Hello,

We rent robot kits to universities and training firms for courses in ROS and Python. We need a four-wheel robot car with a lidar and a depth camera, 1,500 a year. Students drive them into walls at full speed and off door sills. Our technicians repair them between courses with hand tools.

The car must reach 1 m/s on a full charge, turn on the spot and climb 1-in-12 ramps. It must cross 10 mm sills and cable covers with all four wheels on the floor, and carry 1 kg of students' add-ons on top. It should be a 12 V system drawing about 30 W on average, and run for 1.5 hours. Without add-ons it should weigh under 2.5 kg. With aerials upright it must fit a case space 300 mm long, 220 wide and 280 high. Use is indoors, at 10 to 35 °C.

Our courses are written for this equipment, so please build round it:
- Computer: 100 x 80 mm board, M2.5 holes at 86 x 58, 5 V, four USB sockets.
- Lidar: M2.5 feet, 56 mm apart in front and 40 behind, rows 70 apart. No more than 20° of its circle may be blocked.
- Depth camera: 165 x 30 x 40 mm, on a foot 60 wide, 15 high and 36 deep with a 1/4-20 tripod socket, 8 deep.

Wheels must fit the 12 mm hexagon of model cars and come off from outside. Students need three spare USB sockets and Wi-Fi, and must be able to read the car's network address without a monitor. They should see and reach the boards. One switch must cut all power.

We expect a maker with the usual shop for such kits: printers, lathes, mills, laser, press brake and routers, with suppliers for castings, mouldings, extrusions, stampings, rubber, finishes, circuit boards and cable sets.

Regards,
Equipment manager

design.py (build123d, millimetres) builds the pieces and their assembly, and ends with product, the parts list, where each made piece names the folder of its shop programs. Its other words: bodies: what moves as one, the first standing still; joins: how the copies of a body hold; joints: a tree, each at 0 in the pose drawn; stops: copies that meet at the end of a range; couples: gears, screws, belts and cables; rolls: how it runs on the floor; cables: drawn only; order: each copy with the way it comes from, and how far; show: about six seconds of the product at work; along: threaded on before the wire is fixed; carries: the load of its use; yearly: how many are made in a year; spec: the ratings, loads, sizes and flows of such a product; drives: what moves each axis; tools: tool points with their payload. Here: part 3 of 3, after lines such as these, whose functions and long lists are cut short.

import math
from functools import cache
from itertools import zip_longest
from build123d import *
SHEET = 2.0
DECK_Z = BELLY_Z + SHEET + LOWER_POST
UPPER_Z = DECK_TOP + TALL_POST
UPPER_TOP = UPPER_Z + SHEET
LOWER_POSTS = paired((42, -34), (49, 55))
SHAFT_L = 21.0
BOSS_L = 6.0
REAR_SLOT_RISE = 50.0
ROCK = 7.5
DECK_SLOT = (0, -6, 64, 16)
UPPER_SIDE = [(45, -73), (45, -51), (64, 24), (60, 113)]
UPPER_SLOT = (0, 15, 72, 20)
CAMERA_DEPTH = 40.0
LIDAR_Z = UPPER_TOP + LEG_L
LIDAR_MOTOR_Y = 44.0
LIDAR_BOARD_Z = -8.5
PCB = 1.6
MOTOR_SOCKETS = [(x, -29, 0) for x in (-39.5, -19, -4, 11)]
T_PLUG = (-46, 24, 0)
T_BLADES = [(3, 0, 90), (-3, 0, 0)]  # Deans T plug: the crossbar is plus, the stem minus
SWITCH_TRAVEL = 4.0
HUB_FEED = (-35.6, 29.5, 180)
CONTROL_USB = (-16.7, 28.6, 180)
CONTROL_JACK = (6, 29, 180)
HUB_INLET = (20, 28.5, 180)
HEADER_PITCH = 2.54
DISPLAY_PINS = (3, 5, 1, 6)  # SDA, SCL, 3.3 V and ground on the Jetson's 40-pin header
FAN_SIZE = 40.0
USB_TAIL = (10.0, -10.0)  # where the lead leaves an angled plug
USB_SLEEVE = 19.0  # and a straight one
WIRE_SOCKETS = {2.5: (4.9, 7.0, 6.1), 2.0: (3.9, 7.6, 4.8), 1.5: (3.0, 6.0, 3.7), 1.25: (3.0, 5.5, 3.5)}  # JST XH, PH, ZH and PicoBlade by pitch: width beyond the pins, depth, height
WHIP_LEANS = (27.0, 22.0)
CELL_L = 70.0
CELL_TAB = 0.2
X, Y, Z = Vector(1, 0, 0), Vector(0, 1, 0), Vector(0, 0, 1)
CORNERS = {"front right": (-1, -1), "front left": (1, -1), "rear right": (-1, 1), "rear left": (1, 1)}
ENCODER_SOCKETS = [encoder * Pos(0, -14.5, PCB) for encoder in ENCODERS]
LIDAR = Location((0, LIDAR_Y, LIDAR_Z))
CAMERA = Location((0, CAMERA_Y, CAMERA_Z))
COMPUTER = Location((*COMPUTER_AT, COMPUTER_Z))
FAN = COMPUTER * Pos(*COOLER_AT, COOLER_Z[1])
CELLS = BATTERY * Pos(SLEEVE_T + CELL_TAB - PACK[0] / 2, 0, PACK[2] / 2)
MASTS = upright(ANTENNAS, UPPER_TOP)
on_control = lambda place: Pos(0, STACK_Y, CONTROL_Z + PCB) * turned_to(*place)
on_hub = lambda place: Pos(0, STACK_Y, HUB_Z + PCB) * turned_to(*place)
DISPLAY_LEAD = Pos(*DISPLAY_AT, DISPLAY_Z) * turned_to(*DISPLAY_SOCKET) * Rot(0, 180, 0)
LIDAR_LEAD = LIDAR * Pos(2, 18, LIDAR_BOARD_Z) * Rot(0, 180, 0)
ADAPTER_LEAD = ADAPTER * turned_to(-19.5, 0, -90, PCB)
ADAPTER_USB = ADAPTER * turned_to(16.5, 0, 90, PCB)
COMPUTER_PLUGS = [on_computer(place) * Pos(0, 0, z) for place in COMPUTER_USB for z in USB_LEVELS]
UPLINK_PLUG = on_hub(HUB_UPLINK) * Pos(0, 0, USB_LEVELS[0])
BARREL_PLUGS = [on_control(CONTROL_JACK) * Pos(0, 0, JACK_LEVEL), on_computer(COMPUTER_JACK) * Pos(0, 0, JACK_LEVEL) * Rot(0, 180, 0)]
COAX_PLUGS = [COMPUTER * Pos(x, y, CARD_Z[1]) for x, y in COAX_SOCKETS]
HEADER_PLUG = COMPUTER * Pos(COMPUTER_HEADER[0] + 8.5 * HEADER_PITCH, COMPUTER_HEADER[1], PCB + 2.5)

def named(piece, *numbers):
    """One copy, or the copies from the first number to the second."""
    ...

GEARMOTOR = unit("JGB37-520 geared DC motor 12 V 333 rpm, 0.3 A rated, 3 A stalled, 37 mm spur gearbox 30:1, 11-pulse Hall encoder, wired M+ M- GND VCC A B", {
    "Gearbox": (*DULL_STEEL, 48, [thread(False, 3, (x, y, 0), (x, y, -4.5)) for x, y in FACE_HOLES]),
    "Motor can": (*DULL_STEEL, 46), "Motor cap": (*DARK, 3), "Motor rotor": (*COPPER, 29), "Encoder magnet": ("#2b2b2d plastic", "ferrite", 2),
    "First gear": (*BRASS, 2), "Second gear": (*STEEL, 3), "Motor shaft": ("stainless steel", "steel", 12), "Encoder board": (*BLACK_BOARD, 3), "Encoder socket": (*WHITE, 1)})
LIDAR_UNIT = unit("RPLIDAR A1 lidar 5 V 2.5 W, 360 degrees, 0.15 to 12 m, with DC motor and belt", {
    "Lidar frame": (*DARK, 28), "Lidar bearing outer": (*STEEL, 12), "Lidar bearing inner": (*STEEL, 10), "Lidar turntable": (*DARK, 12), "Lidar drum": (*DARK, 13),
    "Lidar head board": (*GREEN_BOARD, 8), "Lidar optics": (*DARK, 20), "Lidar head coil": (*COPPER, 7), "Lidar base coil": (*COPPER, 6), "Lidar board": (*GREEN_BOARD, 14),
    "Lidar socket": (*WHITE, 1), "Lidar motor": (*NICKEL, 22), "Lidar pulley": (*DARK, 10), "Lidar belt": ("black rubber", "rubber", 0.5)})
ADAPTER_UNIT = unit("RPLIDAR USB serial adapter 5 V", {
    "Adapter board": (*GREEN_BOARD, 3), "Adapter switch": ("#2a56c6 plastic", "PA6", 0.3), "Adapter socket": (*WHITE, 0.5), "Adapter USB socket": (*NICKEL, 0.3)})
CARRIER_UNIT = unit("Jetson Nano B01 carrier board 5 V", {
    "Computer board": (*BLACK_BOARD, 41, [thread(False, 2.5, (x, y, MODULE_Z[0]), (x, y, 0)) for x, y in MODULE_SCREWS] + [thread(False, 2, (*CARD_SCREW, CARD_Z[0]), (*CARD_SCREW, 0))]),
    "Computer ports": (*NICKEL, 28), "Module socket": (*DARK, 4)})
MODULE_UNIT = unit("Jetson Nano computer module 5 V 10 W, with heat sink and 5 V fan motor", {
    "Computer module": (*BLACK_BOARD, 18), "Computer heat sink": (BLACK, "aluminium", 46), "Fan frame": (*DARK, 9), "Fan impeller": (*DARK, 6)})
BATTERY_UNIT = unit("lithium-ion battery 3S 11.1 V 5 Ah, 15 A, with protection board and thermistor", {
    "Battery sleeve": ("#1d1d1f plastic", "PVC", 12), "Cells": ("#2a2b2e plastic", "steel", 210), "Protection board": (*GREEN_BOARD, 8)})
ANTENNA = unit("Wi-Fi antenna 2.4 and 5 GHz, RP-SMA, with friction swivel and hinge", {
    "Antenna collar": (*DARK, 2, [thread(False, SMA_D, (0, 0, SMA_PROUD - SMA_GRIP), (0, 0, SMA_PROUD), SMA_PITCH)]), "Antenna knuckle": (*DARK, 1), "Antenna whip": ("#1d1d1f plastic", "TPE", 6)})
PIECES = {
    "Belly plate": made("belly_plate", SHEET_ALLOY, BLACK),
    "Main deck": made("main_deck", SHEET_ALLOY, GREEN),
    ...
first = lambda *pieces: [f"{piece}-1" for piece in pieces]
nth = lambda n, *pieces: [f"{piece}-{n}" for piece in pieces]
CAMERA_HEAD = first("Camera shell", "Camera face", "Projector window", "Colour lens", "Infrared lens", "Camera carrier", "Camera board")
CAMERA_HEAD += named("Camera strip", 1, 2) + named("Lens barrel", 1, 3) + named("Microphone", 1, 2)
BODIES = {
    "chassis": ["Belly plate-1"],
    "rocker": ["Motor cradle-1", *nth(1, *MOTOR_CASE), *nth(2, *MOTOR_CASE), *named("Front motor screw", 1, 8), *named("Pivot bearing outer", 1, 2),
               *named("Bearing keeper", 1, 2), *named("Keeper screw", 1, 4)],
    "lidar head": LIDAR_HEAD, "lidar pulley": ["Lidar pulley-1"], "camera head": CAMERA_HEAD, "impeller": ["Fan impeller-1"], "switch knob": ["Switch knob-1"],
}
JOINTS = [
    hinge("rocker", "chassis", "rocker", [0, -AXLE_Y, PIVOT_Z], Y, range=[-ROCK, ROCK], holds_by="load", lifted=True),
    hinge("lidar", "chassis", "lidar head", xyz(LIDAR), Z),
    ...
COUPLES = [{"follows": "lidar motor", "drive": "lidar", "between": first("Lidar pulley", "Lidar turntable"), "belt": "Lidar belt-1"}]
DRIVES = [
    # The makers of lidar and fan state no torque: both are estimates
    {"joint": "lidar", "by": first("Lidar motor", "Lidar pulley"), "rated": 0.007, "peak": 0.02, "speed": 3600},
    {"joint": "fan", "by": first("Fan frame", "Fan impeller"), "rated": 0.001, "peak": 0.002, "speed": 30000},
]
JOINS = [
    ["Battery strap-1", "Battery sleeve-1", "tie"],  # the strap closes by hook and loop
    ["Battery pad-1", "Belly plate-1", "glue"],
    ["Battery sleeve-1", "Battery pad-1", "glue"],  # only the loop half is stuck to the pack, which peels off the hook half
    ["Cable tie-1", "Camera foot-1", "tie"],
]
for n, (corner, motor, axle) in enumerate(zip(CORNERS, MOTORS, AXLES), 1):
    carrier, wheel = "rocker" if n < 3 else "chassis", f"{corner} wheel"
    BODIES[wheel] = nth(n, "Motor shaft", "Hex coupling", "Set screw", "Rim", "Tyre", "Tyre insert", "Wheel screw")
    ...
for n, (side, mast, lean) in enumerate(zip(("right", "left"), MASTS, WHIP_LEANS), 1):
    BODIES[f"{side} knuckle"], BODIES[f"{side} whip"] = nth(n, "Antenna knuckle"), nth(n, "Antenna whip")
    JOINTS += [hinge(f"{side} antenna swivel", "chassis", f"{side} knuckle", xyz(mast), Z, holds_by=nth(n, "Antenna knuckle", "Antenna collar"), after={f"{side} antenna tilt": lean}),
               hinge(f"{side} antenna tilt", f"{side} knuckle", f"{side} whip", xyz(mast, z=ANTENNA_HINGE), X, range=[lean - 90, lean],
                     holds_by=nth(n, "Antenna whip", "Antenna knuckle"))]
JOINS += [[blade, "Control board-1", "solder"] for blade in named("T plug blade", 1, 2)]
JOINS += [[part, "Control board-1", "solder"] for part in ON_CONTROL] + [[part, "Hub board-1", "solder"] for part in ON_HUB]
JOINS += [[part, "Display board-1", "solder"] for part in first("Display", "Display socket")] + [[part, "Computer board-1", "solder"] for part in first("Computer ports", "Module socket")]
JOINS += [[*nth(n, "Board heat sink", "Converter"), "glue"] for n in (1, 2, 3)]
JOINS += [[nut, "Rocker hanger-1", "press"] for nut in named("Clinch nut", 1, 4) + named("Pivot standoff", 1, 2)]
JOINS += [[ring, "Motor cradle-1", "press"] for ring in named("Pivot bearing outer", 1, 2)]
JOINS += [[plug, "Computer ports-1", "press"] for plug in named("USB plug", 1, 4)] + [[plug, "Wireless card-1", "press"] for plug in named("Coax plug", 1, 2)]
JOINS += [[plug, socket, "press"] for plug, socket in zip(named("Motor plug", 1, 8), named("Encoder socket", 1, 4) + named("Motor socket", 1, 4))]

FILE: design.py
JOINS += [[plug, socket, "press"] for plug, socket in [
    nth(1, "Feed plug", "Feed socket"), nth(2, "Feed plug", "Feed socket"), first("Lidar plug", "Lidar socket"), ("Lidar plug-2", "Adapter socket-1"),
    first("Computer module", "Module socket"), first("Display plug", "Display socket"), first("Header plug", "Computer board"),
    first("Uplink plug", "Uplink socket"), first("Serial plug", "Serial socket"),
    first("Adapter plug", "Adapter USB socket"), first("Barrel plug", "Barrel jack"), ("Barrel plug-2", "Computer board-1"), first("Battery socket", "T plug blade")]]


def put(parts, way=None, travel=30):
    parts = [parts] if isinstance(parts, str) else list(parts)
    return {"put": parts, "from": list(way), "travel": travel} if way else {"put": parts}


def put_along(parts, *moves):
    return {"put": [parts] if isinstance(parts, str) else list(parts), "path": [list(move) for move in moves]}


group = lambda name, *steps: {"group": name, "steps": list(steps)}


def wheel_steps(n, out):
    return [put(f"Hex coupling-{n}", out), put(f"Set screw-{n}", Z, 20),
            group(f"wheel {n}", put(f"Rim-{n}"), put(f"Tyre insert-{n}", out * -1), put(f"Tyre-{n}", out)),
            put(f"@wheel {n}", out, 40), put(f"Wheel screw-{n}", out)]


def bearing_steps(n, out):
    return [put_along(nth(n, "Pivot bearing outer", "Pivot bearing inner"), out * -10, Z * 30), put_along(f"Bearing keeper-{n}", out * -10, Z * 30),
            put(named("Keeper screw", 2 * n - 1, 2 * n), out)]


ORDER = [
    put("Belly plate-1"),
    put_along(nth(3, *GEARMOTOR), X * (SHAFT_L + 0.5), Z * 50), put(named("Motor screw", 1, 4), -X),
    put_along(nth(4, *GEARMOTOR), X * -(BOSS_L + 0.1), Y.rotate(Axis.X, REAR_SLOT_RISE) * 60), put(named("Motor screw", 5, 8), X),
    put(named("Motor plug", 3, 4), -Y),
    put("Battery pad-1", Z), put(first(*BATTERY_UNIT), Z, 40), {"put": ["Battery strap-1"], "in_place": "threaded"},
    put(named("Lower post", 1, 4), Z, 50), put(named("Post screw", 1, 4), -Z),
    group("rocker",
          put("Motor cradle-1"), *bearing_steps(1, -Y), *bearing_steps(2, Y),
          put_along(nth(1, *GEARMOTOR), X * (SHAFT_L + 0.5), Z * 55), put(named("Front motor screw", 1, 4), -X),
          put_along(nth(2, *GEARMOTOR), X * -(BOSS_L + 0.1), Z * 55), put(named("Front motor screw", 5, 8), X),
          put(named("Motor plug", 1, 2), Y),
          group("hanger", put("Rocker hanger-1"), put(named("Clinch nut", 1, 4), -Z),
                put_along("Pivot standoff-1", Y * 8, Z * -20), put_along("Pivot standoff-2", Y * -8, Z * -20)),
          put("@hanger", Z), put("Pivot bolt-1", -Y), put("Pivot bolt-2", Y)),
    group("main deck",
          put("Main deck-1"), put("Main deck grommet-1", Z), put("Camera seat-1", Z), put(named("Seat screw", 1, 2), -Z),
          put("Bumper-1", -Y), put(named("Bumper screw", 1, 2), Z), put(named("Bumper nut", 1, 2), -Z, 60),
          put(named("Short standoff", 1, 4), Z), put(named("Board screw", 1, 4), -Z),
          put(named("Tall post", 1, 4), Z), put(named("Post screw", 5, 8), -Z, 50),
          put("@rocker", -Z, 60), put(named("Deck screw", 5, 8), Z)),
    put("@main deck", Z, 70), put(named("Deck screw", 1, 4), Z, 70),
    group("computer",
          put(first(*CARRIER_UNIT)), put_along("Wireless card-1", Y * 2, Z * 20), put("Card screw-1", Z), put(named("Coax plug", 1, 2), Z),
          put_along(first(*MODULE_UNIT), X * -3, Z * 20), put(named("Module screw", 1, 2), Z, 50)),
    put("@computer", Z, 70), put(named("Board screw", 5, 8), Z, 70),
    put(["Camera foot-1", *CAMERA_HEAD], Z, 70), put("Camera screw-1", -Z, 70), {"put": ["Cable tie-1"], "in_place": "tied"},
    put(named("USB plug", 1, 4), X, 40), put("Barrel plug-2", X, 40), put("Header plug-1", Z, 60),
    *[step for n, (side, _) in enumerate(CORNERS.values(), 1) for step in wheel_steps(n, X * side)],
    group("display", put("Display board-1"), put("Display-1", Z), put("Display socket-1", -Z), put("Display plug-1", -Y)),
    group("hub",
          put("Hub board-1"), *[put(nth(n, "Hub port", "Hub port tongues"), Z) for n in (1, 2)],
          put(["Uplink socket-1", "Feed socket-2", "Converter-3"], Z), put("Board heat sink-3", Z)),
    group("controller",
          put("Control board-1"), put([*named("Motor socket", 1, 4), *first("Feed socket", "Serial socket", "Barrel jack"), *named("Converter", 1, 2)], Z),
          put(["T plug-1", *named("T plug blade", 1, 2)], Z), put(first("Switch case", "Switch knob"), Z),
          *[put(nth(n, "Choke core", "Choke winding"), Z) for n in (1, 2)], put(named("Board heat sink", 1, 2), Z)),
    group("upper deck",
          put("Upper deck-1"),
          put(named("Short standoff", 5, 8), Z), put(named("Board screw", 9, 12), -Z),
          put(named("Small standoff", 5, 8), -Z), put(named("Small screw", 9, 12), Z), put("@display", -Z), put(named("Small screw", 13, 16), -Z),
          put(named("Small standoff", 1, 4), Z), put(named("Small screw", 1, 4), -Z), put(first(*ADAPTER_UNIT), Z), put(named("Small screw", 5, 8), Z),
          put("Lidar plug-2", -X), put("Adapter plug-1", X),
          put(named("Lidar leg", 1, 4), Z), put(named("Leg screw", 1, 4), -Z),
          group("lidar", put(first(*LIDAR_UNIT)), put("Lidar plug-1", -Y, 60)), put("@lidar", Z, 40), put(named("Leg screw", 5, 8), Z, 40),
          put("@hub", Z, 60), put(named("Long standoff", 1, 4), Z, 60), put("@controller", Z, 40), put(named("Board screw", 13, 16), Z, 40)),
    put("@upper deck", Z, 40), put(named("Post screw", 9, 12), Z, 70),
    # The antenna sockets hang on their leads from the computer until the upper deck is on
    put_along(named("Antenna socket", 1, 2), Z * -15, Y * 30), put(named("Antenna washer", 1, 2), Z), put(named("Antenna nut", 1, 2), Z),
    *[put_along(plug, Y * -6, Z * 40) for plug in named("Motor plug", 5, 8)],
    put([*named("Feed plug", 1, 2), "Serial plug-1", "Barrel plug-1"], Y, 50), put("Uplink plug-1", X, 40),
    *[put(nth(n, *ANTENNA), Z, 60) for n in (1, 2)],
    put("Battery socket-1", Z),
]


def outlet(place, point, way=-Y):
    """Where a lead leaves a part, and its way out."""
    start = (place * Pos(*point)).position
    return start, (place * Pos(Vector(point) + way)).position - start


def cable(d, finish, start, between, end, bodies=("chassis", "chassis"), ways=()):
    """From one outlet through the points between to the other. Where no way is given, it lies on the circle through a point and its neighbours.
    bodies: that of the first point, then those of the last ones."""
    points = [start[0], *map(Vector, between), end[0]]
    legs = [b - a for a, b in zip(points, points[1:])]
    ways = [start[1], *[way or a / a.dot(a) + b / b.dot(b) for a, b, way in zip_longest(legs[:-1], legs[1:], ways)], end[1] * -1]
    on = [bodies[0], *["chassis"] * (len(points) - len(bodies)), *bodies[1:]]
    return {"d": d, "finish": finish, "through": [[body, [round(v, 2) for v in p], [round(v, 3) for v in w.normalized()]] for body, p, w in zip(on, points, ways)]}


def wires(d, colours, start, rows, end, bodies=("chassis", "chassis")):
    """Wires side by side. A row is the middle of the band, the step from one wire to the next, and perhaps their way.
    start, end: an outlet and that step, or a list with an outlet for each wire."""
    band, ways = [], [row[2] if row[2:] else None for row in rows]
    for k, colour in enumerate(colours):
        shift = k - (len(colours) - 1) / 2
        beside = lambda middle, step: (middle[0] + step * shift, middle[1])
        ends = [plug[k] if isinstance(plug, list) else beside(*plug) for plug in (start, end)]
        band.append(cable(d, f"{colour} plastic", ends[0], [Vector(row[0]) + Vector(row[1]) * shift for row in rows], ends[1], bodies, ways))
    return band


def pins(place, pitch=2.0):
    """The outlet of a plug and the step from pin 1 onward, so that every lead joins like pins."""
    return outlet(place, (0, -1.6, WIRE_SOCKETS[pitch][2] / 2)), outlet(place, (0, 0, 0), X)[1] * pitch


def header_pin(n):
    """The header plug's outlet over pin n. Pin 1 lies next to the computer's ports, and the odd pins along the board's edge."""
    column, row = divmod(n - 1, 2)
    return outlet(HEADER_PLUG, ((1 - column) * HEADER_PITCH, (0.5 - row) * HEADER_PITCH, 12), Z)


def usb_lead(n):
    return outlet(COMPUTER_PLUGS[n], (0, -USB_SLEEVE, 0))


def wound(post, step, top, start=45, end=630, radius=3.4, pitch=12):
    """Spare length of a motor lead, wound down a post from one angle to the other."""
    return [(Vector(*post, top - pitch * (a - start) / 360) + (X * radius).rotate(Axis.Z, a), step, Vector(0, radius, -pitch / math.tau).rotate(Axis.Z, a))
            for a in range(start, end + 1, 45)]


def down_through_decks(x, y):
    upper, lower = UPPER_SLOT[1] + y, DECK_SLOT[1] + y
    return [((x, upper, 143), FLAT, -Z), ((x, upper, UPPER_Z), FLAT, -Z), ((x, lower + 3, 94), FLAT), ((x, lower, DECK_Z), FLAT, -Z)]


EDGE_WAYS = [Y.rotate(Axis.X, -a) for a in range(0, 181, 45)]


def round_the_edge(x, radius=11):
    """From above the upper deck round its rear edge to below it."""
    return [Vector(x, UPPER_SIDE[-1][1] - radius / 2, UPPER_Z + SHEET / 2) + X.cross(way) * radius for way in EDGE_WAYS]


def through_window(n):
    """A front motor's lead runs straight through the cradle's rear upright."""
    point, step = pins(ENCODER_SOCKETS[n])
    return point[0] + Y * 10, step * 0.8, -Y


FLAT, UP, DOWN, RISING, FALLING = (1.25, 0, 0), (0, 0, 1.5), (0, 0, -1.5), (0.9, 0, 0.9), (0.9, 0, -0.9)
RED, SOOT, LEAD = "#c01c1c", "#141414", "#161616 rubber"
MOTOR_ROUTES = [  # control socket, then the way to the motor, for each corner
    (1, [((-17.5, 20, 160.5), (1.7, 0, 0)), *down_through_decks(-15, -2), ((-16.5, -15, 60.5), FLAT), ((-22, -26.5, 60), RISING), ((-32, -34, 61), UP),
         *wound(LOWER_POSTS[0], UP, 61), ((-29, -37, 40.5), UP), ((-13, -39.5, 39.5), UP), through_window(0)]),
    (2, [((-4.7, 21, 160), (1.6, 0, 0)), *down_through_decks(-6, 1), ((-4, -14, 57.5), FLAT), ((2, -28, 51), FALLING), ((6, -41, 42), DOWN), through_window(1)]),
    (0, [((-36.5, 21, 160.5), (1.6, 0, 0.2)), ((-24, 19.5, 149), (1.1, 0, 0.8)), *down_through_decks(-15, 1.5)[1:], ((-17, 6, 59), FLAT), ((-32, 37, 59), FALLING),
         *wound(LOWER_POSTS[2], DOWN, 60), ((-33, 50, 39.5), DOWN), ((-13, 52.5, 39.5), DOWN)]),
    (3, [((8.5, 21.5, 160), (1.6, 0, 0)), *down_through_decks(3, 2.5), ((3.5, 8, 58), FLAT), ((5, 30, 54), RISING), ((6.5, 49, 43), UP)]),
]
LIDAR_SLEEVE = [(-36.5, -45.5, 145), (-31.5, -56, 150.5), (-21, -69, 153), (-6, -78, 151.5), (6.5, -73, 146.5), (9.5, -62, 144.5), (6, -50, 144.5)]
IN_SLEEVE = (0, 0, -0.3)

# Supply rails
#   12 V from the battery (11.1 V, 15 A; unplugged and charged by its T socket), by the T plug, the 15 A fuse and two transistors that the slide switch turns on:
#     the four wheel motors, each on its DRV8870 by two wires of its six-wire lead; both step-down converters; the hub board by the red and black feed
#     (3 A plugs, 3 A fuse); the spare outlet (2 A plug, 2 A fuse).
#     Each driver chops its motor's current at 1.8 A, within the 2 A of the plugs. The microcontroller reads the four shunts, and so can shut off a jammed wheel.
#   5 V, 5 A from the first converter: the computer by the barrel lead; from the computer its fan by two wires, and by USB the camera and the lidar's
#     adapter, which feeds the lidar and its motor by the seven-wire lead.
#   5 V, 3 A from the second converter: servo, receiver and light-strip headers (all spare), buzzer, and the 3.3 V regulator.
#   3.3 V, 0.8 A: microcontroller, inertial sensor, CAN driver and the four Hall encoders, whose phases reach the timer inputs by the motor leads.
#   1.8 V, from 3.3 V: the inertial sensor's bus.
#   5 V, 4 A from the hub's converter: its four ports, and 3.3 V for its chip. Its feed and its spare jack each enter by a diode: the jack is dead,
#     and a supply in it reaches neither battery nor motors. The display takes 3.3 V and I2C from the computer's header.
#   There is no stop button and no brake: the slide switch cuts all rails, and the drivers brake by shorting the motors, also when commands cease.
CABLES = [
    *[wire for n, (socket, route) in enumerate(MOTOR_ROUTES) for wire in wires(
        1.2, [SOOT] * 6, pins(on_control(MOTOR_SOCKETS[socket])), route, pins(ENCODER_SOCKETS[n]), ("chassis", *["rocker" if n < 2 else "chassis"] * 2))],
    *wires(2.2, [RED, SOOT], (outlet(CELLS, (CELL_L + CELL_TAB + PCB, -17, 0), X), Y * 2.4),  # battery: red goes to the crossbar
           [(p, (0, 2.4, 0)) for p in [(38.5, -12, 33), (46.5, -12, 41.5), (41.5, -10, 53), (29, -7.5, 59.5), (24, -7, 70), (22, -4, 94.5)]]
           + [((19, 6, 115), (-1.9, 1.5, 0)), ((8, 41.5, 122), (-2.3, -0.3, 0)), ((-12, 78, 124.5), (-2.2, -1, 0)), ((-21, 95, 122), (-2.3, -0.8, 0)),
              *[(p, (-2.4, 0, 0), -way) for p, way in zip(round_the_edge(-24), EDGE_WAYS)][::-1], ((-28, 98.5, 149), (-2.4, 0, -1)), ((-39, 98.5, 165), (-2, -0.5, -1.5)), ((-44.8, 93, 171.8), (-3.6, 0, -0.4))],
           (outlet(on_control(T_PLUG), (0, 3.3, 11), Y), X * (T_BLADES[1][0] - T_BLADES[0][0]))),
    *wires(1.5, [RED, SOOT], pins(on_control(HUB_FEED), 2.5),
           [((-32, 95.5, 164), (-1.5, 1.2, 0)), ((-22, 102.5, 160), (-0.7, 1.6, 0)), ((-5, 106, 153), (0, 1, -1.4)), ((13, 103, 147), (-0.8, -1.2, -1)), ((19.3, 95.5, 143.8), (-2, -0.6, 0))],
           pins(on_hub(HUB_INLET), 2.5)),
    cable(3, LEAD, outlet(BARREL_PLUGS[0], (0, -7.5, -12), -Z),
          [(6, 99, 145.3), *round_the_edge(CONTROL_JACK[0]), (9, 87, 119), (20, 64, 104), (30, 40, 106), (36.3, 21, 107)],
          outlet(BARREL_PLUGS[1], (0, -7.5, -12), -Z), ways=[None, *EDGE_WAYS]),
    # The USB leads keep clear of the computer's display, network and service ports
    cable(3.5, LEAD, outlet(CAMERA, (22, CAMERA_DEPTH + 4, 4), Y), [(30, -14, 113.5), (46.5, -8, 112), (59, -2, 99), (64, 5, 80), (69, 18, 70), (73, 34, 72), (67, 45, 79.5)],
          usb_lead(0), ("camera head", "chassis")),
    cable(3.5, LEAD, outlet(UPLINK_PLUG, (-USB_TAIL[0], USB_TAIL[1], 0), -X), [(38.5, 24, 142.5), (31.5, 14, 131), (35.5, 10.5, 118), (50, 17, 112), (64, 33, 108), (65, 44.5, 96)], usb_lead(1)),
    cable(3.5, LEAD, outlet(on_control(CONTROL_USB), (0, -8, -9), -Z),
          [(-16.5, 99, 144.7), *round_the_edge(CONTROL_USB[0]), (-13, 99, 119), (-3, 94.5, 116.5), (14, 95, 113), (34, 92, 110), (58, 82, 107), (73, 71, 97), (67, 65, 84)],
          usb_lead(2), ways=[None, *EDGE_WAYS]),
    cable(3.5, LEAD, outlet(ADAPTER_USB, (11, -8, 1.4), X), [(27.3, -12, 142.5), (25.5, 4, 140), (21.5, 15.5, 128.5), (24, 34, 116), (36, 47, 112.5), (53, 52, 113.5), (65.5, 58, 106.5), (63, 63, 94.5)], usb_lead(3)),
    *wires(0.9, [RED, SOOT, RED, SOOT], pins(DISPLAY_LEAD, 1.25),
           [((43, 41.5, 116), (-0.3, 1, 0)), ((32, 51, 117), (1, 0.3, 0)), ((24, 76, 112), (0.8, 0.1, -0.8)), ((12.5, 98.5, 103), (0, -1, -0.8))], [header_pin(n) for n in DISPLAY_PINS]),
    *wires(0.9, [RED, SOOT], (outlet(FAN, (15, FAN_SIZE / 2, 3), Y), X), [((-7, 89, 101), X)], (outlet(COMPUTER, (47, 91, PCB + 5), Z), X * 2.5)),
    # The antenna leads have a loop to spare, so that the upper deck can be lifted and laid aside
    cable(1.1, LEAD, outlet(MASTS[0], (0, 0, -SHEET - 11), -Z),
          [(-42, 104, 108), (-45, 93, 104), (-36, 84, 113), (-20, 88, 120), (-12, 100, 114), (-20, 106, 103), (-31, 100, 97), (-34.5, 96.7, 86)], outlet(COAX_PLUGS[0], (0, 3, 0.8), Y)),
    cable(1.1, LEAD, outlet(MASTS[1], (0, 0, -SHEET - 11), -Z),
          [(41, 104, 104), (36, 104, 88), (20, 109, 82), (3, 110, 90), (-8, 106, 99), (-18, 99.5, 97), (-20.5, 96.7, 86)], outlet(COAX_PLUGS[1], (0, 3, 0.8), Y)),
    *wires(1.1, [SOOT, RED, "#2a56c6", "#ee7a18", "#1f9a3c", "#e8d21c", "#f2f2ee"], pins(ADAPTER_LEAD, 1.5),
           [((-28, -40, 141), (0, -1.1, -0.5)), ((-32.5, -41, 142.5), (-0.4, -0.5, -0.7)), *[(p, IN_SLEEVE) for p in LIDAR_SLEEVE], ((2.5, -36, 145.5), (-1.1, 0, -0.2))], pins(LIDAR_LEAD, 1.5)),
    cable(3.4, "#55565a rubber", (Vector(LIDAR_SLEEVE[0]), Vector(0.08, -0.85, 0.52)), LIDAR_SLEEVE[1:-1], (Vector(LIDAR_SLEEVE[-1]), Vector(0.3, -0.95, 0))),
    *[cable(0.9, f"{colour} plastic", outlet(LIDAR, (side * 6, LIDAR_MOTOR_Y - 3, -15), -Z), [(side * 9, -6, LIDAR_Z - 20), (side * 13, -13, LIDAR_Z - 15.5)],
            outlet(LIDAR, (side * 14, 27, LIDAR_BOARD_Z), -Z)) for side, colour in ((1, RED), (-1, SOOT))],
]

product = {
    "name": "Four-wheel lidar robot car",
    "yearly": 1500,
    "pieces": PIECES,
    "bodies": BODIES,
    "joins": JOINS,
    "joints": JOINTS,
    "stops": [{"joint": "rocker", "at": angle, "between": first("Motor cradle", "Main deck")} for angle in (-ROCK, ROCK)]
    + [{"joint": "power switch", "at": end, "between": first("Switch knob", "Switch case")} for end in (0, SWITCH_TRAVEL)],
    "couples": COUPLES,
    "drives": DRIVES,
    "rolls": {"along": [0, -1, 0], "wheels": [[f"{corner} wheel", f"Tyre-{n}"] for n, corner in enumerate(CORNERS, 1)]},
    "tools": [{"on": "Upper deck-1", "at": [0, 0, UPPER_TOP], "payload_kg": 1}],
    "carries": [{"on": ["Upper deck-1"], "newtons": 10}],
    "cables": CABLES,
    "order": ORDER,
    "show": [
        {"move": {"lidar": 540, "fan": 1080, "camera tilt": -6}, "seconds": 0.8},
        {"move": {"roll": 260, "lidar": 1800, "fan": 3600}, "seconds": 1.8},
        {"move": {"rocker": 5, "lidar": 2160, "fan": 4320, "camera tilt": 8, "right antenna tilt": WHIP_LEANS[0], "left antenna tilt": WHIP_LEANS[1]}, "seconds": 0.6},
        {"move": {"rocker": -5, "lidar": 2520, "fan": 5040}, "seconds": 0.6},
        {"move": {"rocker": 0, "lidar": 2880, "fan": 5760, "camera tilt": 0}, "seconds": 0.4},
        {"move": {"roll": 0, "lidar": 3960, "fan": 7920, "right antenna tilt": 0, "left antenna tilt": 0}, "seconds": 1.8},
        {"move": {"power switch": SWITCH_TRAVEL}, "seconds": 0.4},  # on at 0, off at the end of its travel
    ],
    "spec": {"size": [194, 260, 240], "grams": 2250, "volts": 12, "watts": 30, "run_hours": 1.5},
}
